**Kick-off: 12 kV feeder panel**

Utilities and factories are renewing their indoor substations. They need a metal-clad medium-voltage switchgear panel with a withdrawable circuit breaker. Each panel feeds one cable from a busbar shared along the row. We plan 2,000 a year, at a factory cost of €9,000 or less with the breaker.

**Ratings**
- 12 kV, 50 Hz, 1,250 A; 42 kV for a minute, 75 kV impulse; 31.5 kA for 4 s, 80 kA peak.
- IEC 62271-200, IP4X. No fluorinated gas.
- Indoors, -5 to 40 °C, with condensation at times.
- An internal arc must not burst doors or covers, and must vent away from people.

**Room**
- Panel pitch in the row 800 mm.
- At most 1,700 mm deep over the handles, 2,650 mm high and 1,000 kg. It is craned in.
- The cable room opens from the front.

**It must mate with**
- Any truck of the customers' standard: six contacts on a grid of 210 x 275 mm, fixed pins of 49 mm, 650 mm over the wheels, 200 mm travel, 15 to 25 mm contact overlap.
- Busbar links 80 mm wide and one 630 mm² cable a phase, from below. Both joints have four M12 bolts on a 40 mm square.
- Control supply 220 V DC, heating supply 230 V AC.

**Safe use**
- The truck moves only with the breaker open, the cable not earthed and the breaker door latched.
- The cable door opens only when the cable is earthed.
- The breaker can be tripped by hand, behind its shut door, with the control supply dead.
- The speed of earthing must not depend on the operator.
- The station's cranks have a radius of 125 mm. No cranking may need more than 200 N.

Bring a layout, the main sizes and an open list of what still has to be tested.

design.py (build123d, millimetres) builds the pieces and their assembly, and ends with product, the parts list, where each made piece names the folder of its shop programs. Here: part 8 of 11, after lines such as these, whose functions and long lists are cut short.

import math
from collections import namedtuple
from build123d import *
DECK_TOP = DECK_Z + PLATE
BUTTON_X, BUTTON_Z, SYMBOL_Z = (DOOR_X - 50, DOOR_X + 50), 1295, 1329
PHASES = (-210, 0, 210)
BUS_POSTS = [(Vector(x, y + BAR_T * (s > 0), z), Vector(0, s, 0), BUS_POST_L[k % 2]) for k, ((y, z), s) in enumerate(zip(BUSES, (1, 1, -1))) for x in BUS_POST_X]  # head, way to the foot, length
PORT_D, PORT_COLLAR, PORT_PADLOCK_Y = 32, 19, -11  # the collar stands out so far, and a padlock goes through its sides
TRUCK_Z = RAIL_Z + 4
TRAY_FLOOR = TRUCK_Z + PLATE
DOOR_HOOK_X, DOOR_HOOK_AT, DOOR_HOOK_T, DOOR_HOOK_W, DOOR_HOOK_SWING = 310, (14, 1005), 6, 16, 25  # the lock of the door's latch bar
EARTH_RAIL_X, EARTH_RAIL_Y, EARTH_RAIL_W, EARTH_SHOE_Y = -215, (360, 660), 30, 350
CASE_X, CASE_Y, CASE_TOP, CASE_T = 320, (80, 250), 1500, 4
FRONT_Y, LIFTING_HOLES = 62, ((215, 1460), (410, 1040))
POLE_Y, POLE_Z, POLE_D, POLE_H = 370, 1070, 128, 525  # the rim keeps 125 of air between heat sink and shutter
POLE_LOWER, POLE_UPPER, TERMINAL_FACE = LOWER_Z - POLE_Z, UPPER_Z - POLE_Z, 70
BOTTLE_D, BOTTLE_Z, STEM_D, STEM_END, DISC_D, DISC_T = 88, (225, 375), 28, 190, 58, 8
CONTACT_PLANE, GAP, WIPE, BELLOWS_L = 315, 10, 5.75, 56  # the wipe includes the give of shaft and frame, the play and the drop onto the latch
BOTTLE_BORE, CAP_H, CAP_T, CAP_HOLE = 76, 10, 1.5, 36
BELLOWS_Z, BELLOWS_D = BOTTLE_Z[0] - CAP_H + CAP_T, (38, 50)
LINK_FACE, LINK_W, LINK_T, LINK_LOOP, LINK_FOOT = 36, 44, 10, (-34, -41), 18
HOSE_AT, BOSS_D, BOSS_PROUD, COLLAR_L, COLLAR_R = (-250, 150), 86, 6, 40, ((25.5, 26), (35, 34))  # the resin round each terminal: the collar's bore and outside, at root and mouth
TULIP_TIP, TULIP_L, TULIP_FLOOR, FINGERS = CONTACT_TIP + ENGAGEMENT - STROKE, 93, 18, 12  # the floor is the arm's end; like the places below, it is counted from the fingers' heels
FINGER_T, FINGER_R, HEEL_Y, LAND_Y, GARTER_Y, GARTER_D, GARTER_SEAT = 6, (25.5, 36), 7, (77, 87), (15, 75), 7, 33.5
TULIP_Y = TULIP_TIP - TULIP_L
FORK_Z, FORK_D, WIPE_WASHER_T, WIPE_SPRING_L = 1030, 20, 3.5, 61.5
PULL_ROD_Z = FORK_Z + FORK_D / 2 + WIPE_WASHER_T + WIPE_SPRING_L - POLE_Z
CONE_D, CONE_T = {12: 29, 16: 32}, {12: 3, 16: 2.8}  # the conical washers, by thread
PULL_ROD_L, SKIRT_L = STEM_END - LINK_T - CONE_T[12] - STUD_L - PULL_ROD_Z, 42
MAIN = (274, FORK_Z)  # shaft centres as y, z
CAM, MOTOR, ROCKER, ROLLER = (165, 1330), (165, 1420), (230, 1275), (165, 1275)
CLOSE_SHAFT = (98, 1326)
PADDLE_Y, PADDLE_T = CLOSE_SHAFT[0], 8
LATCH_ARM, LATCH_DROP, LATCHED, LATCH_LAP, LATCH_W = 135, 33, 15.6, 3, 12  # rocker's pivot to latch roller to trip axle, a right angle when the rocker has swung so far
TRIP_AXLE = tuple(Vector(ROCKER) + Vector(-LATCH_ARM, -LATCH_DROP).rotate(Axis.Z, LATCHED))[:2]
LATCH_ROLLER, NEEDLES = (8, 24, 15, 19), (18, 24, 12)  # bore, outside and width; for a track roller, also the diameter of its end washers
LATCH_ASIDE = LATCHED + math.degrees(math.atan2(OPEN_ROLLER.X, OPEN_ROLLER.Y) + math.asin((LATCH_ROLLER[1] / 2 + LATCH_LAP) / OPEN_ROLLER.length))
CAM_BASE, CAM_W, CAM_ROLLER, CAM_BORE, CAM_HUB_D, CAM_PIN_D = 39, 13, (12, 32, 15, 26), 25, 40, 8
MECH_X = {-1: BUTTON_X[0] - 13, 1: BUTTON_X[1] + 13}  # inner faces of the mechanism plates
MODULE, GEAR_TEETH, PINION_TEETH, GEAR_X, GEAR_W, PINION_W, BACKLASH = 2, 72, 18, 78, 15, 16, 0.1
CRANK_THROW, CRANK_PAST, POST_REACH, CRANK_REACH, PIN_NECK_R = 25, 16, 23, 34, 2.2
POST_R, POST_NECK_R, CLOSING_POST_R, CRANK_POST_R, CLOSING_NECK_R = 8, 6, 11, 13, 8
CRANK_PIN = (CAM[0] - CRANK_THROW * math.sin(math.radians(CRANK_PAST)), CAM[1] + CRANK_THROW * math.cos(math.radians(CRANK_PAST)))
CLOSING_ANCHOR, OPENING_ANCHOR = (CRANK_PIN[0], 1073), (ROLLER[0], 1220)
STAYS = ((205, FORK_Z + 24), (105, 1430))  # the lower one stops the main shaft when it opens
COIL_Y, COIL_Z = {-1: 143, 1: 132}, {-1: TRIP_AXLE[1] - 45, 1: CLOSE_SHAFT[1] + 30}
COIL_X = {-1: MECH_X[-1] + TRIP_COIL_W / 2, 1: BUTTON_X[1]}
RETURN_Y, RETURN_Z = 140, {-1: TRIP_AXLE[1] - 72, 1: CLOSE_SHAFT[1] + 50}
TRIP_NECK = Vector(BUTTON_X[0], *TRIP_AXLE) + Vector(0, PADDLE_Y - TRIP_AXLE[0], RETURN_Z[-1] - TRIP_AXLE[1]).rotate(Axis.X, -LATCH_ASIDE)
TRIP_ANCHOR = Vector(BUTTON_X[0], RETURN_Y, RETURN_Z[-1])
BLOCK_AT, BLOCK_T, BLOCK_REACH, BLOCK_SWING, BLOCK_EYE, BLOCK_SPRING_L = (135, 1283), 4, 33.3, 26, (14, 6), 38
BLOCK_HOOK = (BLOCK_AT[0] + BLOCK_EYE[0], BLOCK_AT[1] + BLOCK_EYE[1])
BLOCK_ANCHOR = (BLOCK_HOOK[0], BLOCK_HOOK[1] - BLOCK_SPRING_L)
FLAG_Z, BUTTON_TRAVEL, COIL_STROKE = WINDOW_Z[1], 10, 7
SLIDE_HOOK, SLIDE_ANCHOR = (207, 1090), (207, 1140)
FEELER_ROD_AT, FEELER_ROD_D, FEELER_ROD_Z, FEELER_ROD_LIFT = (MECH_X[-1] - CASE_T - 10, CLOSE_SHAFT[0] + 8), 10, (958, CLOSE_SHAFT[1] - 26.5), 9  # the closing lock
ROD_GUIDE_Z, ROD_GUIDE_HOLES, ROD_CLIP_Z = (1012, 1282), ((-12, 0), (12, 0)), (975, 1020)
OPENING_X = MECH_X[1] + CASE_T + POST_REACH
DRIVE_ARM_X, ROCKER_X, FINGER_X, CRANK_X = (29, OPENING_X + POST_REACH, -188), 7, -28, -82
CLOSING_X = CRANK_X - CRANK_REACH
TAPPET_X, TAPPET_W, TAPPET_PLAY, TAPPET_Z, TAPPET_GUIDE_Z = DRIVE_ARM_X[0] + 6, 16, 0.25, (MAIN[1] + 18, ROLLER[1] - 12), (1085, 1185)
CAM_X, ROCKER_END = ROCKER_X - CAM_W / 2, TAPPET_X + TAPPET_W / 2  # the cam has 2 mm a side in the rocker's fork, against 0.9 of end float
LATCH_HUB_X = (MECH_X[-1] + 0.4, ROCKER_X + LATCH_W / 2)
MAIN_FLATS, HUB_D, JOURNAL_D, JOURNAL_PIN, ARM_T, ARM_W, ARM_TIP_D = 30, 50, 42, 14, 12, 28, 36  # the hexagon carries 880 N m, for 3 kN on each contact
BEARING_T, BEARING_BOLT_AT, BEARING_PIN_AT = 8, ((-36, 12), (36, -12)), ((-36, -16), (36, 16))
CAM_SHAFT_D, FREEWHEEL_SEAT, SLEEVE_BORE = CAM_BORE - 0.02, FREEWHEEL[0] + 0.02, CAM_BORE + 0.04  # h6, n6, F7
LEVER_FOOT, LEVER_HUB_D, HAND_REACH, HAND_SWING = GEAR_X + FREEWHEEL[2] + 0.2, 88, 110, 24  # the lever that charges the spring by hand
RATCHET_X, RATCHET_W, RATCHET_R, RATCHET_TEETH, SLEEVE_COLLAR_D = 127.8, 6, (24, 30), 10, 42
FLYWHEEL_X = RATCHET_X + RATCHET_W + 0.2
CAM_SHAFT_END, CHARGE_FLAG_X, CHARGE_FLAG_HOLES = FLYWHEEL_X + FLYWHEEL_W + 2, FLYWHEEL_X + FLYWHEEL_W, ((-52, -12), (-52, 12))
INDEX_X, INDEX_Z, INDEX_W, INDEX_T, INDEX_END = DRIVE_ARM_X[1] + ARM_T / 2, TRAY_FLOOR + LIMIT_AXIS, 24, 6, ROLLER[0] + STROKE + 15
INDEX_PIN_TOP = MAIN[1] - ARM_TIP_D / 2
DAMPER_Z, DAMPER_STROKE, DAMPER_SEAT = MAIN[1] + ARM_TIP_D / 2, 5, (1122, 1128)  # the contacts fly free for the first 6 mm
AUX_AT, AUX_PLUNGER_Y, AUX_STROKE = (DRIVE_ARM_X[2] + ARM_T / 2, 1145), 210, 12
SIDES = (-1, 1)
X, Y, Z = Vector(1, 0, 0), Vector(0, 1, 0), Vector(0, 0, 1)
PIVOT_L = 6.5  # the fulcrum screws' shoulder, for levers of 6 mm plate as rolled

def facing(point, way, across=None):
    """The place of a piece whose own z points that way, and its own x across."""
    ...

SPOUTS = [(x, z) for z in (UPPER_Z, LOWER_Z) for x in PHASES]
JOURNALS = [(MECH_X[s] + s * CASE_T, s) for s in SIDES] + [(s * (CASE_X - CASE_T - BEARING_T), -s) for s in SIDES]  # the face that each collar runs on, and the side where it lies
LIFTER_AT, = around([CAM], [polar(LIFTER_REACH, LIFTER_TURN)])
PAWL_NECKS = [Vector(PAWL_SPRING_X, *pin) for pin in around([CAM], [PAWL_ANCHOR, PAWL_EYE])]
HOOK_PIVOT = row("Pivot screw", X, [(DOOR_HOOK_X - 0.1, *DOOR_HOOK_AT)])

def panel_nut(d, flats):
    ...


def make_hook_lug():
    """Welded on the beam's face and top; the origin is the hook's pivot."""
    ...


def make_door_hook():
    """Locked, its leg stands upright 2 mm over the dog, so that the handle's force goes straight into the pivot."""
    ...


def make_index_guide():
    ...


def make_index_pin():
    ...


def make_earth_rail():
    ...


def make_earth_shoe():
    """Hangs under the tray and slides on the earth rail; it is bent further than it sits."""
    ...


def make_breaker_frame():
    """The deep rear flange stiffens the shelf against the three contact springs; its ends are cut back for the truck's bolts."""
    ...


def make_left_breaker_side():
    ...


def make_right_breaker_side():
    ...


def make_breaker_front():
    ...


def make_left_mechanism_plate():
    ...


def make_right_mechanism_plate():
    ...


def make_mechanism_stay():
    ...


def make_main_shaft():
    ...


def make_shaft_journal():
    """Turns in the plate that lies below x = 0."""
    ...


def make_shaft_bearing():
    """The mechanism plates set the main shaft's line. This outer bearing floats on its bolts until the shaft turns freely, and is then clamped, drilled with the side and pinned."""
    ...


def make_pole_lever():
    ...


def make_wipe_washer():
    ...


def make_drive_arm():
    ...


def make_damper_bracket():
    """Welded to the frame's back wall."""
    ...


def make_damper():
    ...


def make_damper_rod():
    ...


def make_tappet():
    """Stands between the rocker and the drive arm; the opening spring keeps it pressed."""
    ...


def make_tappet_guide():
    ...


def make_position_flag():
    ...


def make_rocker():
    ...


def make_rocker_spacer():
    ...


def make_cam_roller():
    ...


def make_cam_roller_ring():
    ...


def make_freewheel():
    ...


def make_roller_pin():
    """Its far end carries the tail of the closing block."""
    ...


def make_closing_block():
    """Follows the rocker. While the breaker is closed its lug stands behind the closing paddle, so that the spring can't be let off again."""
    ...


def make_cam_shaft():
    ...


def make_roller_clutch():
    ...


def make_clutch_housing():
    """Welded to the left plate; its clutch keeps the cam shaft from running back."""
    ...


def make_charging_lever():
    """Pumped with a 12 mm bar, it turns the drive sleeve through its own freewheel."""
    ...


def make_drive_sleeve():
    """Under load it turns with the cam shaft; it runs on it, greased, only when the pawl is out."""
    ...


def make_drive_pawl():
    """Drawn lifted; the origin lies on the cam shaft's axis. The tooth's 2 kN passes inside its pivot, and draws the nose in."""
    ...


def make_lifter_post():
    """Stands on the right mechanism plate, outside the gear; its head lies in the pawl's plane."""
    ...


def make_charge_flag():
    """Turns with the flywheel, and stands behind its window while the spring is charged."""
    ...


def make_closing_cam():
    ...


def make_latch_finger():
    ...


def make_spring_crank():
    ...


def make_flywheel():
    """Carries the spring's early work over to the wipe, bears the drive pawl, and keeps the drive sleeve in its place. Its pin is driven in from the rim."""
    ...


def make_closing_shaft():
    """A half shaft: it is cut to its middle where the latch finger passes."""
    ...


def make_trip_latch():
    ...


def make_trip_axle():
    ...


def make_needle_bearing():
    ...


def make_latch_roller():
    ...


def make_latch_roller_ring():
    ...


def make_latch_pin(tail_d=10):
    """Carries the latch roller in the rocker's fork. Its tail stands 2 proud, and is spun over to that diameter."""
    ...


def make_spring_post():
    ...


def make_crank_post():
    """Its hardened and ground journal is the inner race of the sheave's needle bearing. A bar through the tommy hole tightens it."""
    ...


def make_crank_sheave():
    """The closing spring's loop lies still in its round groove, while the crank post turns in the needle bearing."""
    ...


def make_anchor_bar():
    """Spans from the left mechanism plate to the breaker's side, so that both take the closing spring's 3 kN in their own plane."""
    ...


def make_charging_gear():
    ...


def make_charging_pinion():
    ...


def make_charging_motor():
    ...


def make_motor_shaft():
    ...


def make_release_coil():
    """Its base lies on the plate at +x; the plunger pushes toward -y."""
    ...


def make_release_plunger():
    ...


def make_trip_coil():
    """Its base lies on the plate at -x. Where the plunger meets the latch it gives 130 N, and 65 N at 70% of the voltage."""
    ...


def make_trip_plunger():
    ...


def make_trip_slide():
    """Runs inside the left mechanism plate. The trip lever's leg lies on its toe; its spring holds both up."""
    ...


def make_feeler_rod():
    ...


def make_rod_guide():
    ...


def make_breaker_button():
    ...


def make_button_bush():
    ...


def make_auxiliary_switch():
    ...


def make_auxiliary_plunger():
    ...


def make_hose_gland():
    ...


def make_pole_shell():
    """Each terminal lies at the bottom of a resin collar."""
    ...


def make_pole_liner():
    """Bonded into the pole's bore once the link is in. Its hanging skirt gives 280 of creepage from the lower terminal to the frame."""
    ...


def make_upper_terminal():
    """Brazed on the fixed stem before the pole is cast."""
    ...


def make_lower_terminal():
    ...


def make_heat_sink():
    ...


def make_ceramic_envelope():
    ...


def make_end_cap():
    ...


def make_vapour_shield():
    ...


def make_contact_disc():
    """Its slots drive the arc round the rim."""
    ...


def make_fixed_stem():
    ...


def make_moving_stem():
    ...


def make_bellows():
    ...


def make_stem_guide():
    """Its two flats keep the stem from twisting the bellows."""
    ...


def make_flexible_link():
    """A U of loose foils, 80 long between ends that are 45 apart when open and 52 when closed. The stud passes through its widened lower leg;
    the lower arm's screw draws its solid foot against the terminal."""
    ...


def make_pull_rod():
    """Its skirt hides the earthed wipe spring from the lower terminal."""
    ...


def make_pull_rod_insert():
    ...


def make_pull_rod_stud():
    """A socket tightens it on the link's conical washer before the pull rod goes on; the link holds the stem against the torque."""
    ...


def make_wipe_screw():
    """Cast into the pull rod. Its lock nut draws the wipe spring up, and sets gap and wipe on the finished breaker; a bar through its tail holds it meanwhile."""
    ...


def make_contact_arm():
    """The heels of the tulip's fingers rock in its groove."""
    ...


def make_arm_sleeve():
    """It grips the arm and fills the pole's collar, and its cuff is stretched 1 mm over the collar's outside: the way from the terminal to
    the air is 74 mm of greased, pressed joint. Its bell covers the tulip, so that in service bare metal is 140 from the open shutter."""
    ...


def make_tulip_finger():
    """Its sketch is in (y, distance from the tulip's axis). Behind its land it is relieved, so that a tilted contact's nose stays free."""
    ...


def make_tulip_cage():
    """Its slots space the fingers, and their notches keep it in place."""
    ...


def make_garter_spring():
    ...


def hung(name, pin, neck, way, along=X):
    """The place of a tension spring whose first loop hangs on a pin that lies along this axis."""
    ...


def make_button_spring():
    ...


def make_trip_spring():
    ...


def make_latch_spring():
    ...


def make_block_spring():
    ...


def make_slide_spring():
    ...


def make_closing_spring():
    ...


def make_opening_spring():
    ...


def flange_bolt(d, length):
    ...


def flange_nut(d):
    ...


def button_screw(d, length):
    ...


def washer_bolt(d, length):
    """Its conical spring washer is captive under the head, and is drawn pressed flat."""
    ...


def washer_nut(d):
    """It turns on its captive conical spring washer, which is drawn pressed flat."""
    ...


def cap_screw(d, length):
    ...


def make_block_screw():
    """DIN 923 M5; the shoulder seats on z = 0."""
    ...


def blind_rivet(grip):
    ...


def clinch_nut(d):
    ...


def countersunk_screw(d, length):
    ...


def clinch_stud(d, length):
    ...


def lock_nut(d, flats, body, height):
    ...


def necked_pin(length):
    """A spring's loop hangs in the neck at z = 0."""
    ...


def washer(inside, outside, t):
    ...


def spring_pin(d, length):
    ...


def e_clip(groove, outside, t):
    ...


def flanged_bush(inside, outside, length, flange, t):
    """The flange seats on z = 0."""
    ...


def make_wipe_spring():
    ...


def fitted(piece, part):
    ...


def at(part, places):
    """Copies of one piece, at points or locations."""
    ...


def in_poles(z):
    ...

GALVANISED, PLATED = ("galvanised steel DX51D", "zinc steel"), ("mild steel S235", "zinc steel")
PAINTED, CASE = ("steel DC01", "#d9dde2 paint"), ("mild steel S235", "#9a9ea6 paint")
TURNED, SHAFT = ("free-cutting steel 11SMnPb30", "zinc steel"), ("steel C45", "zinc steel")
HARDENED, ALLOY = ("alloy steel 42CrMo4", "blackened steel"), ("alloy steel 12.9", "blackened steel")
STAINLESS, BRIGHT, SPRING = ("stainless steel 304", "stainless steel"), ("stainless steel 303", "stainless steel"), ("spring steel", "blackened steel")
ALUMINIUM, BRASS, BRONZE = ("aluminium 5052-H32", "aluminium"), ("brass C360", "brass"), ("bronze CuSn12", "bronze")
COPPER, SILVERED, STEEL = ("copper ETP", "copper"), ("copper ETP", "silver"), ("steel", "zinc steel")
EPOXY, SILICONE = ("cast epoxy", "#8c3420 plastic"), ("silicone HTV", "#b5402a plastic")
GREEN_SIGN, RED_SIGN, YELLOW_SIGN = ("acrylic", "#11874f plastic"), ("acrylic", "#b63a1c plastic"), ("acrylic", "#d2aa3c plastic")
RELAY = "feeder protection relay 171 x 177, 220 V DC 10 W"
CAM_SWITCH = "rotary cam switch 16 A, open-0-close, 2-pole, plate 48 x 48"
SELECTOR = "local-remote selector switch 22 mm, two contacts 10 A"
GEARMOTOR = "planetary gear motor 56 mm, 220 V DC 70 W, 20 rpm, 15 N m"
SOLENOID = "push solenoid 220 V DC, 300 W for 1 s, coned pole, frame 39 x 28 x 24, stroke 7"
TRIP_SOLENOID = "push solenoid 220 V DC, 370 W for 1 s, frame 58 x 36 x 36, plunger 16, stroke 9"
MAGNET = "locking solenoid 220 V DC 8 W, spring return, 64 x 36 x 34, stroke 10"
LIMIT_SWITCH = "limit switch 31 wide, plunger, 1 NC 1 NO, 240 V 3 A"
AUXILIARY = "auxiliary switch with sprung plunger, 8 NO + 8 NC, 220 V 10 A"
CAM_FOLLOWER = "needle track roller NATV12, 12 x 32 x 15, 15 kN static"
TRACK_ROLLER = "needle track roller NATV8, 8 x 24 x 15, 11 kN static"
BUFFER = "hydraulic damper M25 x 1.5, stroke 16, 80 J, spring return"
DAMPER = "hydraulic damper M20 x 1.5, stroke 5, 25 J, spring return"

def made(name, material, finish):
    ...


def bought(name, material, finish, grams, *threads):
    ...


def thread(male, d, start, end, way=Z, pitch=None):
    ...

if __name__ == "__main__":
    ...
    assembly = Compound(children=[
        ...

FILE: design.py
        Pos(INDEX_X, ROLLER[0], TRAY_FLOOR) * make_index_guide(),  # Index guide-1
        Pos(INDEX_X, ROLLER[0], INDEX_PIN_TOP) * make_index_pin(),  # Index pin-1
        Pos(EARTH_RAIL_X, 0, DECK_TOP) * make_earth_rail(),  # Earth rail-1
        Pos(EARTH_RAIL_X, EARTH_SHOE_Y, TRUCK_Z) * make_earth_shoe(),  # Earth shoe-1
        Location() * make_breaker_frame(),  # Breaker frame-1
        Location() * make_left_breaker_side(),  # Left breaker side-1
        Location() * make_right_breaker_side(),  # Right breaker side-1
        Location() * make_breaker_front(),  # Breaker front-1
        Location() * make_left_mechanism_plate(),  # Left mechanism plate-1
        Location() * make_right_mechanism_plate(),  # Right mechanism plate-1
        *at(make_mechanism_stay(), [(MECH_X[-1], y, z) for y, z in (*STAYS, ROCKER)]),  # Mechanism stay
        *at(flanged_bush(SLEEVE_BORE, 32, 7.5, 39, 3.5), [facing((MECH_X[s] + s * CASE_T, *CAM), X * s) for s in SIDES]),  # Large bush
        *at(make_shaft_bearing(), [(s * (CASE_X - CASE_T - BEARING_T / 2), *MAIN) for s in SIDES]),  # Shaft bearing
        *at(make_shaft_journal(), [Location((x, *MAIN), (0, 90 - 90 * s, 0)) for x, s in JOURNALS]),  # Shaft journal
        Pos(0, *MAIN) * make_main_shaft(),  # Main shaft-1
        *at(make_pole_lever(), [(x, *MAIN) for x in PHASES]),  # Pole lever
        *at(make_drive_arm(), [(x, *MAIN) for x in DRIVE_ARM_X]),  # Drive arm
        Pos(TAPPET_X, ROLLER[0], TAPPET_Z[0]) * make_tappet(),  # Tappet-1
        *at(make_tappet_guide(), [(TAPPET_X, ROLLER[0], z) for z in TAPPET_GUIDE_Z]),  # Tappet guide
        Pos(TAPPET_X + TAPPET_W / 2, ROLLER[0], FLAG_Z) * make_position_flag(),  # Position flag-1
        Pos(ROCKER_X, *ROCKER) * make_rocker(),  # Rocker-1
        Pos(MECH_X[-1] + 0.1, *ROCKER) * make_rocker_spacer(),  # Rocker spacer-1
        Pos(ROCKER_X - CAM_ROLLER[2] / 2 + 0.5, *ROLLER) * make_cam_roller(),  # Cam roller-1
        Pos(ROCKER_X - CAM_ROLLER[2] / 2, *ROLLER) * make_cam_roller_ring(),  # Cam roller ring-1
        Pos(ROCKER_X - 16, *ROLLER) * make_roller_pin(),  # Roller pin-1
        Pos(0, *CAM) * make_cam_shaft(),  # Cam shaft-1
        Pos(CAM_X, *CAM) * make_closing_cam(),  # Closing cam-1
        Pos(FINGER_X, *CAM) * make_latch_finger(),  # Latch finger-1
        Pos(CRANK_X, *CAM) * make_spring_crank(),  # Spring crank-1
        Pos(GEAR_X, *CAM) * make_charging_gear(),  # Charging gear-1
        *at(make_freewheel(), [(x, *CAM) for x in (GEAR_X, LEVER_FOOT)]),  # Freewheel
        Pos(0, *CAM) * make_drive_sleeve(),  # Drive sleeve-1
        Pos(FLYWHEEL_X, *CAM) * make_flywheel(),  # Flywheel-1

        Pos(RATCHET_X + 0.1, *CAM) * make_drive_pawl(),  # Drive pawl-1
        facing((MECH_X[1] + CASE_T, *LIFTER_AT), X) * make_lifter_post(),  # Lifter post-1
        Pos(MECH_X[-1], *CAM) * make_clutch_housing(),  # Clutch housing-1
        Pos(MECH_X[-1], *CAM) * make_roller_clutch(),  # Roller clutch-1
        Location((LEVER_FOOT, *CAM), (HAND_SWING / 2, 0, 0)) * make_charging_lever(),  # Charging lever-1
        Pos(CHARGE_FLAG_X, *CAM) * make_charge_flag(),  # Charge flag-1
        Pos(GEAR_X, *MOTOR) * make_charging_pinion(),  # Charging pinion-1
        Pos(MECH_X[1], *MOTOR) * make_charging_motor(),  # Charging motor-1
        Pos(MECH_X[1], *MOTOR) * make_motor_shaft(),  # Motor shaft-1
        Pos(0, *CLOSE_SHAFT) * make_closing_shaft(),  # Closing shaft-1
        Pos(BUTTON_X[1], PADDLE_Y, RETURN_Z[1]) * necked_pin(100),  # Paddle pin-1
        Pos(0, *TRIP_AXLE) * make_trip_axle(),  # Trip axle-1
        Location((0, *TRIP_AXLE), (-LATCH_ASIDE, 0, 0)) * make_trip_latch(),  # Trip latch-1
        *at(make_needle_bearing(), [(x, *TRIP_AXLE) for x in (LATCH_HUB_X[0], LATCH_HUB_X[1] - NEEDLES[2])]),  # Needle bearing
        Pos(ROCKER_X - LATCH_ROLLER[2] / 2 + 0.5, ROCKER[0] - LATCH_ARM, ROCKER[1]) * make_latch_roller(),  # Latch roller-1
        Pos(ROCKER_X - LATCH_ROLLER[2] / 2, ROCKER[0] - LATCH_ARM, ROCKER[1]) * make_latch_roller_ring(),  # Latch roller ring-1
        Pos(ROCKER_X, ROCKER[0] - LATCH_ARM, ROCKER[1]) * make_latch_pin(),  # Latch pin-1
        *at(necked_pin(22), [facing((x, RETURN_Y, RETURN_Z[s]), X * -s) for s, x in zip(SIDES, BUTTON_X)] + [facing((BUTTON_X[1], *BLOCK_ANCHOR), -X)]),  # Anchor pin
        Location((MECH_X[1] - 0.1, *BLOCK_AT), (BLOCK_SWING, 0, 0)) * make_closing_block(),  # Closing block-1
        *fitted("Block screw", make_block_screw()),  # Block screw
        facing((BUTTON_X[1], *BLOCK_HOOK), -X) * necked_pin(16),  # Hook pin-1
        hung("Block spring", (BUTTON_X[1], *BLOCK_ANCHOR), PIN_NECK_R, Z) * make_block_spring(),  # Block spring-1
        Pos(HOOK_PIVOT[0].point) * make_hook_lug(),  # Hook lug-1
        Pos(DOOR_HOOK_X, *DOOR_HOOK_AT) * make_door_hook(),  # Door hook-1
        facing(PAWL_NECKS[1], -X) * necked_pin(16),  # Hook pin-2
        facing(PAWL_NECKS[0], -X) * necked_pin(22),  # Anchor pin-4
        facing((BUTTON_X[0], *SLIDE_ANCHOR), X) * necked_pin(22),  # Anchor pin-5
        facing((BUTTON_X[0], *SLIDE_HOOK), X) * necked_pin(16),  # Hook pin-3
        hung("Slide spring", (BUTTON_X[0], *SLIDE_HOOK), PIN_NECK_R, Z) * make_slide_spring(),  # Slide spring-1
        Location() * make_trip_slide(),  # Trip slide-1
        Pos(*FEELER_ROD_AT, FEELER_ROD_Z[0]) * make_feeler_rod(),  # Feeler rod-1
        *at(make_rod_guide(), [(*FEELER_ROD_AT, z) for z in ROD_GUIDE_Z]),  # Rod guide
        *at(e_clip(8, 16, 1), [(*FEELER_ROD_AT, z) for z in ROD_CLIP_Z] + [facing((ROCKER_END + 0.2, *ROLLER), X)]),  # Rod clip
        Pos(*FEELER_ROD_AT, ROD_CLIP_Z[0] + 1) * make_button_spring(),  # Button spring-4
        hung("Block spring", PAWL_NECKS[0], PIN_NECK_R, (PAWL_NECKS[1] - PAWL_NECKS[0]).normalized()) * make_block_spring(),  # Block spring-2
        hung("Trip spring", TRIP_ANCHOR, PIN_NECK_R, (TRIP_NECK - TRIP_ANCHOR).normalized()) * make_trip_spring(),  # Trip spring-1
        hung("Latch spring", (BUTTON_X[1], RETURN_Y, RETURN_Z[1]), PIN_NECK_R, -Y) * make_latch_spring(),  # Latch spring-1
        Pos(COIL_X[-1], COIL_Y[-1], COIL_Z[-1]) * make_trip_coil(),  # Trip coil-1
        Pos(COIL_X[-1], COIL_Y[-1], COIL_Z[-1]) * make_trip_plunger(),  # Trip plunger-1
        Pos(COIL_X[1], COIL_Y[1], COIL_Z[1]) * make_release_coil(),  # Release coil-1
        Pos(COIL_X[1], COIL_Y[1], COIL_Z[1]) * make_release_plunger(),  # Release plunger-1
        *at(make_breaker_button(), [(x, FRONT_Y, BUTTON_Z) for x in BUTTON_X]),  # Breaker button
        *at(make_button_bush(), [(x, FRONT_Y, BUTTON_Z) for x in BUTTON_X]),  # Button bush
        *at(panel_nut(22, 27), [(x, FRONT_Y + 1.5, BUTTON_Z) for x in BUTTON_X]),  # Panel nut
        *at(make_spring_post(), [facing((DRIVE_ARM_X[1], ROLLER[0], MAIN[1]), -X), facing((MECH_X[1] + CASE_T, *OPENING_ANCHOR), X)]),  # Spring post
        facing((MECH_X[-1] - CASE_T, *CLOSING_ANCHOR), -X) * make_anchor_bar(),  # Anchor bar-1
        facing((CRANK_X, *CRANK_PIN), -X) * make_crank_post(),  # Crank post-1
        facing((CLOSING_X, *CRANK_PIN), -X) * make_crank_sheave(),  # Crank sheave-1
        Pos(CLOSING_X - NEEDLES[2] / 2, *CRANK_PIN) * make_needle_bearing(),  # Needle bearing-3
        hung("Closing spring", (CLOSING_X, *CLOSING_ANCHOR), CLOSING_NECK_R, Z) * make_closing_spring(),  # Closing spring-1
        hung("Opening spring", (OPENING_X, ROLLER[0], MAIN[1]), POST_NECK_R, Z) * make_opening_spring(),  # Opening spring-1
        Pos(AUX_AT[0], CASE_Y[1] - CASE_T, AUX_AT[1]) * make_auxiliary_switch(),  # Auxiliary switch-1
        Pos(AUX_AT[0], AUX_PLUNGER_Y, MAIN[1] + ARM_W / 2) * make_auxiliary_plunger(),  # Auxiliary plunger-1
        Pos(INDEX_X, 0, 0) * make_damper_bracket(),  # Damper bracket-1
        Pos(INDEX_X, ROLLER[0], DAMPER_Z) * make_damper(),  # Damper-1
        Pos(INDEX_X, ROLLER[0], DAMPER_Z) * make_damper_rod(),  # Damper rod-1
        Location((INDEX_X, ROLLER[0], DAMPER_SEAT[1]), (90, 0, 0)) * panel_nut(20, 24),  # Damper nut-1
        Pos(*HOSE_AT, CASE_TOP) * make_hose_gland(),  # Hose gland-1
        Location((*HOSE_AT, CASE_TOP - CASE_T), (-90, 0, 0)) * panel_nut(25, 32),  # Buffer nut-2
        *at(make_pole_shell(), in_poles(0)),  # Pole shell
        *at(make_upper_terminal(), in_poles(POLE_UPPER)),  # Upper terminal
        *at(make_lower_terminal(), in_poles(POLE_LOWER)),  # Lower terminal
        *at(make_heat_sink(), in_poles(POLE_UPPER + 25)),  # Heat sink
        *at(make_ceramic_envelope(), in_poles(BOTTLE_Z[0])),  # Ceramic envelope
        *at(make_end_cap(), [Pos(p) * Rot(180, 0, 0) for p in in_poles(BOTTLE_Z[0])] + in_poles(BOTTLE_Z[1])),  # End cap
        *at(make_vapour_shield(), in_poles(CONTACT_PLANE - 3)),  # Vapour shield
        *at(make_fixed_stem(), in_poles(CONTACT_PLANE + DISC_T)),  # Fixed stem
        *at(make_moving_stem(), in_poles(STEM_END)),  # Moving stem
        *at(make_contact_disc(), in_poles(CONTACT_PLANE) + [Pos(p) * Rot(180, 0, 0) for p in in_poles(CONTACT_PLANE - GAP)]),  # Contact disc
        *at(make_bellows(), in_poles(BELLOWS_Z)),  # Bellows
        *at(make_stem_guide(), in_poles(BOTTLE_Z[0] - CAP_H)),  # Stem guide
        *at(make_flexible_link(), in_poles(STEM_END)),  # Flexible link
        *at(make_pole_liner(), in_poles(0)),  # Pole liner
        *at(make_pull_rod(), in_poles(PULL_ROD_Z)),  # Pull rod
        *at(make_pull_rod_stud(), in_poles(STEM_END - LINK_T - CONE_T[12])),  # Pull rod stud
        *at(make_pull_rod_insert(), in_poles(PULL_ROD_Z + PULL_ROD_L) + [p for head, way, length in BUS_POSTS for p in (facing(head, -way), facing(head + way * length, way))]),  # Pull rod insert
        *at(make_wipe_spring(), in_poles(PULL_ROD_Z - WIPE_SPRING_L)),  # Wipe spring
        *fitted("Wipe screw", make_wipe_screw()),  # Wipe screw
        *at(make_wipe_washer(), in_poles(FORK_Z + FORK_D / 2 - POLE_Z) + in_poles(FORK_Z - FORK_D / 2 - WIPE_WASHER_T - POLE_Z)),  # Wipe washer
        *at(make_contact_arm(), [(x, POLE_Y + TERMINAL_FACE, z) for x, z in SPOUTS]),  # Contact arm
        *at(make_arm_sleeve(), [(x, POLE_Y + TERMINAL_FACE, z) for x, z in SPOUTS]),  # Arm sleeve
        *at(make_tulip_cage(), [(x, TULIP_Y, z) for x, z in SPOUTS]),  # Tulip cage
        *at(make_tulip_finger(), [Location((x, TULIP_Y, z), (0, 360 * k / FINGERS, 0)) for x, z in SPOUTS for k in range(FINGERS)]),  # Tulip finger
        *at(make_garter_spring(), [(x, TULIP_Y + y, z) for x, z in SPOUTS for y in GARTER_Y]),  # Garter spring
        *fitted("Bolt M6x12", flange_bolt(6, 12)),  # Bolt M6x12
        *fitted("Bolt M8x16", flange_bolt(8, 16)),  # Bolt M8x16
        *fitted("Bolt M8x25", flange_bolt(8, 25)),  # Bolt M8x25
        *fitted("Bolt M10x20", flange_bolt(10, 20)),  # Bolt M10x20
        *fitted("Bolt M10x35", flange_bolt(10, 35)),  # Bolt M10x35
        *fitted("Bolt M10x50", flange_bolt(10, 50)),  # Bolt M10x50
        *fitted("Bolt M12x30", washer_bolt(12, 30)),  # Bolt M12x30
        *fitted("Bolt M12x40", flange_bolt(12, 40)),  # Bolt M12x40
        *fitted("Bolt M12x45", flange_bolt(12, 45)),  # Bolt M12x45
        *fitted("Button screw M4x10", button_screw(4, 10)),  # Button screw M4x10
        *fitted("Button screw M5x12", button_screw(5, 12)),  # Button screw M5x12
        *fitted("Button screw M6x16", button_screw(6, 16)),  # Button screw M6x16
        *fitted("Cap screw M4x35", cap_screw(4, 35)),  # Cap screw M4x35
        *fitted("Cap screw M12x100", cap_screw(12, 100)),  # Cap screw M12x100
        *fitted("Cap screw M16x45", cap_screw(16, 45)),  # Cap screw M16x45
        *fitted("Cap screw M16x150", cap_screw(16, 150)),  # Cap screw M16x150
        *fitted("Cap screw M16x180", cap_screw(16, 180)),  # Cap screw M16x180
        *fitted("Countersunk screw M10x25", countersunk_screw(10, 25)),  # Countersunk screw M10x25
        *fitted("Clinch nut M6", clinch_nut(6)),  # Clinch nut M6
        *fitted("Clinch nut M8", clinch_nut(8)),  # Clinch nut M8
        *fitted("Clinch stud M6x25", clinch_stud(6, 25)),  # Clinch stud M6x25
        *fitted("Conical washer M12", washer(13, CONE_D[12], CONE_T[12])),  # Conical washer M12
        *fitted("Conical washer M16", washer(16.4, CONE_D[16], CONE_T[16])),  # Conical washer M16
        *fitted("Lock nut M16", lock_nut(16, 24, 14.8, 19.6)),  # Lock nut M16
        *fitted("Nut M4", flange_nut(4)),  # Nut M4
        *fitted("Nut M6", flange_nut(6)),  # Nut M6
        *fitted("Nut M8", flange_nut(8)),  # Nut M8
        *fitted("Nut M10", flange_nut(10)),  # Nut M10
        *fitted("Nut M12", washer_nut(12)),  # Nut M12
        *fitted("Nylon bolt M4x10", flange_bolt(4, 10)),  # Nylon bolt M4x10
        *fitted("Rivet grip 4", blind_rivet(4)),  # Rivet grip 4
        *fitted("Rivet grip 5", blind_rivet(5)),  # Rivet grip 5
        *fitted("Rivet grip 6", blind_rivet(6)),  # Rivet grip 6
        *fitted("Rivet grip 7", blind_rivet(7)),  # Rivet grip 7
        *fitted("Rivet grip 11", blind_rivet(11)),  # Rivet grip 11
        *fitted("Spring pin 4x24", spring_pin(4, 24)),  # Spring pin 4x24
        *fitted("Spring pin 5x28", spring_pin(5, 28)),  # Spring pin 5x28
        *fitted("Spring pin 6x10", spring_pin(6, 10)),  # Spring pin 6x10
        *fitted("Spring pin 6x50", spring_pin(6, 50)),  # Spring pin 6x50
        *fitted("Spring pin 8x40", spring_pin(8, 40)),  # Spring pin 8x40
    ])

    made_of = {
        GALVANISED: ["Floor", "Left front wall", "Right front wall", "Left rear wall", "Right rear wall", "Left duct cover", "Right duct cover", "Deck", "Contact wall",
            "Busbar floor", "Busbar wall", "Vent wall", "Roof", "Breaker flap", "Busbar flap", "Cable flap", "Rear rail", "Trestle", "Left rail", "Right rail", "Box back",
            "Mounting plate", "Window frame", "Post beam", "Guide bracket", "Lintel", "Loom cover", "Riser cover", "Deck hatch", "Busbar hatch", "Shutter hasp", "Post channel", "Post hat"],
        PAINTED: ["Left post", "Right post", "Cross member", "Deck ledge", "Rear cover", "Left box side", "Right box side", "Box floor", "Header", "Box lid", "Cable door", "Breaker door",
            "Top door", "Door stiffener", "Switch bracket"],
        PLATED: ["Lifting lug", "Latch crank", "Door catch", "Door striker", "Lock tongue", "Switch cheek", "Earthing shaft", "Blade arm",
            "Toggle arm", "Stop sleeve", "Lever bracket", "Shutter lever", "Upper shoe", "Lower shoe", "Shutter ramp", "Truck tray", "Truck ledge",
            "Truck beam", "Beam tongue", "Tongue grip", "Left mechanism plate", "Right mechanism plate", "Tappet guide", "Interlock carrier", "Interlock bar", "Interlock link", "Door claw",
            "Lock plate", "Index bar", "Clutch housing", "Charging lever", "Locking cup", "Racking pawl", "Pawl boss", "Closing block", "Buffer bracket", "Hook lug", "Door hook",
            "Transformer base", "Position cam", "Trip lever", "Trip lug", "Trip slide", "Shaft bearing"],
        ("structural steel S355", PLATED[1]): ["Screw yoke", "Fork arm", "Cable latch bar", "Breaker latch bar", "Latch dog", "Beam rib"],
        ALUMINIUM: ["Gland plate", "Symbol disc", "Badge", "Door tag", "Bushing cover", "Blanking plate", "Coupling frame"],
        ("acrylic", "#0f0e15 plastic"): ["Header band"],
        STAINLESS: ["Name plate", "Rating plate", "Vapour shield", "Latch pin"],
        ("rubber EPDM", "black rubber"): ["Window gasket"],
        ("steel DC01", "#7c7e8a paint"): ["Window grille"],
        ("mild steel S235", PAINTED[1]): ["Handle boss"],
        ("zinc", "black paint"): ["Door handle"],
        BRASS: ["Rod guide", "Contact insert", "Insert", "Secondary terminal", "Blade spacer", "Bolt guide", "Button bush"],
        ("PC-ABS V0", "#2c2c37 plastic"): ["Fascia"],
        GREEN_SIGN: ["Port plate", "Door band"],
        ("acetal (POM)", "#383842 plastic"): ["Port sleeve"],
        BRIGHT: ["Button guide", "Door button", "Door trip button", "Blocking pin", "Handle spindle"],
        ("hardened shaft steel", "steel"): ["Guide rod"],
        SPRING: ["Button spring", "Bolt spring", "Toggle spring", "Shutter spring", "Tongue spring", "Plate spring", "Latch spring", "Closing spring", "Opening spring",
            "Locking spring", "Block spring", "Trip spring", "Slide spring"],
        YELLOW_SIGN: ["Warning sign", "Earthing plate"],
        (TURNED[0], "blackened steel"): ["Earthing port"],
        ("acrylic", "clear"): ["Flag window"],
        RED_SIGN: ["Mimic busbar", "Mimic breaker", "Mimic feeder", "Mimic earth"],
        ("acrylic", "#e8ebee plastic"): ["Legend plate"],
        EPOXY: ["Contact box", "Wall bushing", "Transformer body", "Core support", "Sensing post", "Busbar post", "Long busbar post", "Pole shell", "Pull rod"],
        SILVERED: ["Fixed contact", "Transformer terminal", "Earthing contact", "Earthing blade", "Upper terminal", "Lower terminal", "Contact arm", "Tulip finger"],
        SILICONE: ["Bushing plug", "Arm sleeve", "Pole liner"],
        COPPER: ["Transformer primary", "Earth bar"],
        ("copper ETP", "#a8502c plastic"): ["Busbar", "Left branch", "Middle branch", "Right branch", "Lower branch", "Cable bar"],
        ("copper ETP", "tin"): ["Arrester strap", "Earth rail", "Earthing bridge"],
        ("grain-oriented electrical steel", "steel"): ["Transformer core"],
        ("copper winding", "copper"): ["Transformer winding"],
        TURNED: ["Toggle eye", "Toggle rod", "Toggle bar", "Thrust collar", "Rod coupling", "Earthing rod", "Tip roller", "Shutter roller", "Truck wheel", "Rocker spacer",
            "Pull rod stud", "Pull rod insert", "Latch guide", "Catch guide", "Vane post"],
        SHAFT: ["Earthing screw", "Racking screw", "Mechanism stay", "Main shaft", "Index pin", "Spring crank", "Charging gear", "Charging pinion", "Spring post",
            "Crank sheave", "Lifter post", "Anchor bar", "Truck bolt", "Locking pin", "Flywheel", "Feeler rod", "Wipe screw"],
        ("aluminium 6061-T6", "#c0281e paint"): ["Earthing flag"],
        BRONZE: ["Earthing nut", "Screw bearing", "Racking nut", "Shaft journal"],
        ("steel DC01", "#c0281e paint"): ["Shutter"],
        ("aluminium 6061-T6", "aluminium"): ["Shutter slider", "Drive slider", "Index guide"],
        CASE: ["Breaker frame", "Left breaker side", "Right breaker side", "Damper bracket"],
        ("steel DC01", "#2c2c37 paint"): ["Breaker front"],
        HARDENED: ["Pole lever", "Drive arm", "Cam shaft", "Tappet", "Rocker", "Roller pin", "Closing cam", "Latch finger", "Closing shaft", "Trip axle", "Trip latch", "Wipe washer",
            "Crank post", "Drive pin", "Drive sleeve", "Drive pawl"],
        ("steel DC01", "#11874f paint"): ["Position flag"],
        ("steel DC01", "#d2aa3c paint"): ["Charge flag", "Earthing vane"],
        ("acetal (POM)", "white plastic"): ["Breaker button"],
        ("aluminium 6061-T6", "black paint"): ["Heat sink"],
        ("ceramic Al2O3", "white"): ["Ceramic envelope"],
        ("nickel alloy Kovar", "steel"): ["End cap"],
        ("copper OFHC", "copper"): ["Fixed stem", "Moving stem"],
        ("copper-chromium contact", "copper"): ["Contact disc"],
        ("stainless steel 316L", "stainless steel"): ["Bellows"],
        ("PA6 cast", "white plastic"): ["Stem guide"],
        ("aluminium 6063-T6", "aluminium"): ["Tulip cage"],
        ("phosphor bronze", "silver"): ["Earth shoe"],
    }
    pieces = {
        **{name: made(name, *stuff) for stuff, kinds in made_of.items() for name in kinds},
        "Heater": bought("anti-condensation heater 230 V 100 W with thermal cut-out", "aluminium 6063-T6", "aluminium", 420),
        "Humidity sensor": bought("temperature and humidity sensor on a steel foot, 5 V", "PC V0 with board", "light grey plastic", 75),
        "Lock magnet": bought(MAGNET, "steel and copper", "black paint", 380),
        "Lock plunger": bought(MAGNET, "steel", "steel", 36, thread(False, 5, 0, -11, X)),
        "Limit switch": bought(LIMIT_SWITCH, "PA6-GF30", "red plastic", 90),
        "Limit plunger": bought(LIMIT_SWITCH, "stainless steel", "steel", 8),
        "Wire grommet": bought("open push-in grommet 32 x 25, flange 37, for 2 mm sheet", "rubber EPDM", "black rubber", 3.4),
        "Cable grommet": bought("rubber grommet for a 60 mm hole, 60 x 50, 3 mm panel", "rubber EPDM", "black rubber", 10),
        "Device rail": bought("DIN rail 35 x 7.5, slotted, 640 long", "steel", "zinc steel", 215),
        "Miniature breaker": bought("circuit breaker 2-pole C6, for 400 V AC and 440 V DC", "PA6-GF30 V0", "white plastic", 136),
        "Auxiliary relay": bought("plug-in relay with rail socket, 220 V DC 6 A", "PA6-GF30 V0", "dark grey plastic", 95),
        "Terminal block": bought("rail terminal block, 8 ways of 4 mm2 with plug-in bridges, 500 V 32 A", "PA6 V0 and brass", "light grey plastic", 84),
        "Earth terminal": bought("green-yellow PE rail terminal block, 8 ways of 6 mm2, bonded to the rail by its foot", "PA6 V0 and brass", "#9bb52c plastic", 110),
        "Supply inlet": bought("closed membrane grommet for a hole of 50 in 3 mm sheet", "rubber EPDM", "black rubber", 8),
        **{f"{door} door seal": bought(f"self-adhesive EPDM foam seal 8 x 7, {metres} m", "foam", "black rubber", round(12 * metres)) for door,
            metres in (("Cable", 3.1), ("Breaker", 3), ("Top", 2.6))},
        "Earth stud": bought("earthing weld stud M6 x 12, flange 13, steel 4.8, copper plated", "mild steel S235", "copper", 3.4, thread(True, 6, 2, 12)),
        "Strap lug": bought("tubular cable lug 6 mm2, M6", "copper", "tin", 3),
        "Screen lug": bought("tubular cable lug 35 mm2, M10", "copper", "tin", 22),
        "Braid lug": bought("tubular cable lug 120 mm2, M10", "copper", "tin", 68),
        "Fascia sleeve": bought("steel spacer sleeve 6.4 x 10.5 x 3", *STEEL, 1),
        "Disc spring stack": bought("stack of 4 disc springs DIN 2093 A, 20 x 10.2 x 1.1, 1520 N, free length 6.2", *SPRING, 8),
        "Rail end stop": bought("snap-on end stop for a 35 mm rail, 9.5 wide", "PA6-GF30 V0", "grey plastic", 9),
        "Wire duct": bought("slotted wiring duct 40 x 60", "PVC", "grey plastic", 215),
        "Wire duct lid": bought("wiring duct lid 40", "PVC", "grey plastic", 70),
        "Control socket": bought("58-pole control socket 250 V 16 A", "PBT-GF30 V0", "black plastic", 220),
        "Control plug": bought("58-pole control plug 250 V 16 A", "PBT-GF30 V0", "black plastic", 350),
        "Hinge post half": bought("weld-on flag hinge 16 x 60 with stop, pin half", *PAINTED, 70),
        "Hinge door half": bought("weld-on flag hinge 16 x 60 with stop, socket half", *PAINTED, 45),
        "Latch stud": {"bought": "STUD M8x15", "finish": PAINTED[1]},
        "Window pane": bought("laminated safety glass 219 x 109 x 6", "glass", "clear", 358),
        "Button clip": {"bought": "DIN6799 6"},
        "Panel nut": bought("panel nut M22 x 1.5", "brass", "nickel", 10),
        "Port nut": bought("plain steel lock nut M40 x 1.5", "mild steel S235", PAINTED[1], 23),
        "Earthing port nut": bought("steel lock nut M32 x 1.5", *STEEL, 13, thread(False, PORT_D, 0, 5, Y, 1.5)),
        "Mimic lamp": bought("position lamp 6 mm, two-colour LED, 220 V DC", "PC", "light grey plastic", 2),
        "Relay case": bought(RELAY, "PC V0 with boards", "#c4c7d2 plastic", 2300),
        "Relay front": bought(RELAY, "PC V0", "#323344 plastic", 200),
        "Relay display": bought(RELAY, "PC", "#c8dcd6 plastic", 4),
        "Relay card": bought(RELAY, "PC", "white plastic", 2),
        "Voltage indicator": bought("live-cable indicator 104 x 54, three-phase", "PC V0 with boards", "black plastic", 190),
        "Indicator window": bought("live-cable indicator 104 x 54, three-phase", "PC", "white plastic", 3),
        "Humidity controller": bought("panel controller 48 x 48, 230 V 5 W", "PC V0 with boards", "#c6c5c0 plastic", 110),
        "Control switch": bought(CAM_SWITCH, "PA6-GF30 V0", "#c4c6ce plastic", 130),
        "Control knob": bought(CAM_SWITCH, "PA6", "black plastic", 12),
        "Selector": bought(SELECTOR, "PA6-GF30 V0", "black plastic", 45),
        "Selector key": bought(SELECTOR, "brass", "nickel", 20),
        "Square clip": bought("panel retaining clip 48 x 48", "PA6", "black plastic", 10),
        "Wide clip": bought("panel retaining clip 96 x 48", "PA6", "black plastic", 16),
        "White lamp": bought("signal lamp 22 mm, LED, 220 V, white", "PC", "white plastic", 20),
        "Green lamp": bought("signal lamp 22 mm, LED, 220 V, green", "PC", "#2f9068 plastic", 20),
        "Red lamp": bought("signal lamp 22 mm, LED, 220 V, red", "PC", "#b63110 plastic", 20),
        "Lock housing": bought("quarter-turn lock with wing knob, M22", "zinc", "black paint", 60),
        "Lock knob": bought("quarter-turn lock with wing knob, M22", "zinc", "black paint", 80),
        "Sensing capacitor": bought("ceramic rod capacitor 20 pF 12 kV", "ceramic", "white", 60),
        "Cable lug": bought("compression lug 630 mm2, four holes M12", "copper", "tin", 1650),
        "Cable end": bought("12 kV cable 630 mm2 with indoor termination", "copper and XLPE", "#b5402a plastic", 4300),
        "Cable cleat": bought("cable clamp 50 mm", "PA6-GF30", "black plastic", 260),
        "Surge arrester": bought("zinc-oxide surge arrester 17 kV 5 kA", "ceramic ZnO varistor", "grey plastic", 1700),
        "Small bush": bought("flanged sintered bronze bush 20 x 25, shortened to 11", "sintered bronze", "bronze", 22),
        "Front bush": bought("flanged sintered bronze bush 16 x 22, shortened to 11", "sintered bronze", "bronze", 18),
        "Ball bush": bought("linear ball bushing LM12UU, 12 x 21 x 30", "bearing steel 100Cr6", "steel", 42),
        "Pivot screw": bought(f"socket-head fulcrum screw, shoulder 10 x {PIVOT_L}, M8 x 8, 12.9", *ALLOY, 16),
        "Axle screw": bought("shoulder screw 10 x 16, M8, ISO 7379, 12.9", *ALLOY, 24),
        "Stop washer": bought("thick washer 8.4 x 32 x 4", "steel", "zinc steel", 23),
        "Guide screw": bought("shoulder screw 10 x 30, M8, ISO 7379, 12.9", *ALLOY, 32, thread(True, 8, 0, -13)),
        "Roller clutch": bought("drawn-cup roller clutch 25 x 32 x 20, 66 N m", "bearing steel 100Cr6", "steel", 38),
        "Needle bearing": bought("drawn-cup needle bearing HK1812, 18 x 24 x 12", "bearing steel 100Cr6", "steel", 13),
        "Cam roller": bought(CAM_FOLLOWER, "bearing steel 100Cr6", "steel", 30),
        "Cam roller ring": bought(CAM_FOLLOWER, "bearing steel 100Cr6", "steel", 41),
        "Latch roller": bought(TRACK_ROLLER, "bearing steel 100Cr6", "steel", 24),
        "Latch roller ring": bought(TRACK_ROLLER, "bearing steel 100Cr6", "steel", 18),
        "Damper": bought(DAMPER, "steel", "blackened steel", 130, thread(True, 20, 5, 89, Z, 1.5)),
        "Damper rod": bought(DAMPER, "steel", "steel", 12),
        "Damper nut": bought("lock nut M20 x 1.5", *STEEL, 7, thread(False, 20, 0, 5, Y, 1.5)),
        "Buffer": bought(BUFFER, "steel", "blackened steel", 270, thread(True, 25, 5, 105, Z, 1.5)),
        "Buffer rod": bought(BUFFER, "steel", "steel", 21),
        "Buffer nut": bought("steel lock nut M25 x 1.5", *STEEL, 15, thread(False, 25, 0, 5, Y, 1.5)),
        "Large bush": bought("flanged solid bronze bush 25 x 32, shortened to 7.5", "phosphor bronze", "bronze", 33),
        "Freewheel": bought("one-way sprag clutch 35 x 72 x 17, 175 N m", "bearing steel 100Cr6", "steel", 300),
        "Charging motor": bought(GEARMOTOR, "steel and zinc", "grey zinc steel", 1700),
        "Motor shaft": bought(GEARMOTOR, "steel C45", "steel", 40),
        "Paddle pin": bought("grooved pin with neck 6 x 100, like DIN 1469 C", *STEEL, 22),
        "Anchor pin": bought("grooved pin with neck 6 x 22, DIN 1469 C", *STEEL, 4.6),
        "Hook pin": bought("grooved pin with neck 6 x 16, DIN 1469 C", *STEEL, 3.3),
        "Block screw": bought("slotted pan head screw with shoulder M5 x 4, DIN 923", *STEEL, 4.2, thread(True, 5, 0, -7)),
        "Release coil": bought(SOLENOID, "steel and copper", "black plastic", 96),
        "Release plunger": bought(SOLENOID, "steel", "steel", 20),
        "Trip coil": bought(TRIP_SOLENOID, "steel and copper", "black plastic", 380),
        "Trip plunger": bought(TRIP_SOLENOID, "steel", "steel", 57),
        "Rod clip": {"bought": "DIN6799 8"},
        "Auxiliary switch": bought(AUXILIARY, "PA6-GF30 V0", "black plastic", 360),
        "Auxiliary plunger": bought(AUXILIARY, "stainless steel", "steel", 35),
        "Hose gland": bought("conduit gland M25 x 1.5 for 18 mm hose", "PA6", "black plastic", 18, thread(True, 25, 0, -10, Z, 1.5)),
        "Flexible link": bought("laminated flexible shunt 44 x 10 of 0.1 foils, U form, welded and silvered ends, 1250 A", "copper", "copper", 640),
        "Wipe spring": bought("flat-wire contact spring 30.7 x 16.8, free length 76, 172 N/mm", "spring steel", "red paint", 150.6),
        "Garter spring": bought("garter spring, coil 7, wire 1.4, 87 N on a seat of 67", "stainless spring steel 301", "stainless steel", 30),
        "Bolt M6x12": bought("hex flange bolt M6 x 12, class 8.8, DIN 6921", *STEEL, 7.8, thread(True, 6, 0, -12)),
        "Bolt M8x16": bought("hex flange bolt M8 x 16 with serrated face, class 8.8, DIN 6921", *STEEL, 17, thread(True, 8, 0, -16)),
        "Bolt M8x25": bought("hex flange bolt M8 x 25, class 8.8, DIN 6921", *STEEL, 20, thread(True, 8, 0, -25)),
        "Bolt M10x20": bought("hex flange bolt M10 x 20, class 8.8, DIN 6921", *STEEL, 29, thread(True, 10, 0, -20)),
        "Bolt M10x35": bought("hex flange bolt M10 x 35, class 8.8, DIN 6921", *STEEL, 38, thread(True, 10, 0, -35)),
        "Bolt M10x50": bought("hex flange bolt M10 x 50, class 8.8, DIN 6921", *STEEL, 47, thread(True, 10, 0, -50)),
        "Bolt M12x30": bought("hexagon bolt M12 x 30, class 8.8, with captive conical spring washer, DIN 6900-5", *STEEL, 53, thread(True, 12, -CONE_T[12], -30)),
        "Bolt M12x40": bought("hex flange bolt M12 x 40, class 8.8, DIN 6921", *STEEL, 60, thread(True, 12, 0, -40)),
        "Bolt M12x45": bought("hex flange bolt M12 x 45, class 8.8, DIN 6921", *STEEL, 65, thread(True, 12, 0, -45)),
        "Button screw M4x10": {"bought": "ISO7380 M4x10"},
        "Button screw M5x12": {"bought": "ISO7380 M5x12"},
        "Button screw M6x16": {"bought": "ISO7380 M6x16"},
        "Cap screw M4x35": {"bought": "ISO4762 M4x35"},
        "Cap screw M12x100": {"bought": "ISO4762 M12x100"},
        "Cap screw M16x45": {"bought": "ISO4762 M16x45"},
        "Cap screw M16x150": {"bought": "ISO4762 M16x150"},
        "Cap screw M16x180": {"bought": "ISO4762 M16x180"},
        "Countersunk screw M10x25": {"bought": "ISO10642 M10x25"},
        "Clinch nut M6": {"bought": "CLINCH M6"},
        "Clinch nut M8": bought("self-clinching steel nut, thread 8 x 1.25, for a hole of 10.5", *STEEL, 3.6, thread(False, 8, -0.9, 5.5)),
        "Clinch stud M6x25": {"bought": "STUD M6x25"},
        "Conical washer M12": bought("conical spring washer M12, DIN 6796", *SPRING, 12),
        "Conical washer M16": bought("conical contact washer 16.4 x 32 x 2.8, NF E 25-511", *SPRING, 13),
        "Lock nut M16": {"bought": "ISO7040 M16"},
        "Nut M4": bought("flange nut M4, class 8, DIN 6923", *STEEL, 1.2, thread(False, 4, 0, 4)),
        "Nut M6": bought("flange nut M6, class 8, DIN 6923", *STEEL, 3.4, thread(False, 6, 0, 6)),
        "Nut M8": bought("flange nut M8, class 8, DIN 6923", *STEEL, 7.1, thread(False, 8, 0, 8)),
        "Nut M10": bought("all-metal flange lock nut M10, class 8, DIN 6927", *STEEL, 11, thread(False, 10, 0, 10)),
        "Nut M12": bought("hexagon nut, thread 12 x 1.75, class 8, on a captive conical spring washer 29 x 3", *STEEL, 29, thread(False, 12, CONE_T[12], CONE_T[12] + 10.8)),
        "Nylon bolt M4x10": bought("nylon flange bolt M4 x 10", "PA6", "white plastic", 0.4, thread(True, 4, 0, -10)),
        "Rivet grip 4": bought("steel structural blind rivet 4.8 x 10, dome, set in 4 mm", *STEEL, 2.3),
        "Rivet grip 5": bought("steel structural blind rivet 4.8 x 10, dome, set in 5 mm", *STEEL, 2.5),
        "Rivet grip 6": bought("steel structural blind rivet 4.8 x 10, dome, set in 6 mm", *STEEL, 2.6),
        "Rivet grip 7": bought("steel structural blind rivet 4.8 x 12, dome, set in 7 mm", *STEEL, 2.8),
        "Rivet grip 11": bought("steel structural blind rivet 4.8 x 16, dome, set in 11 mm", *STEEL, 3.3),
        "Spring pin 4x24": bought("slotted spring pin ISO 8752 4 x 24", *SPRING, 1.5),
        "Spring pin 5x28": bought("slotted spring pin ISO 8752 5 x 28", *SPRING, 2.8),
        "Spring pin 6x10": bought("slotted spring pin ISO 8752 6 x 10", *SPRING, 1.4),
        "Spring pin 6x50": bought("slotted spring pin ISO 8752 6 x 50", *SPRING, 7),
        "Spring pin 8x40": bought("slotted spring pin ISO 8752 8 x 40", *SPRING, 10),
    }
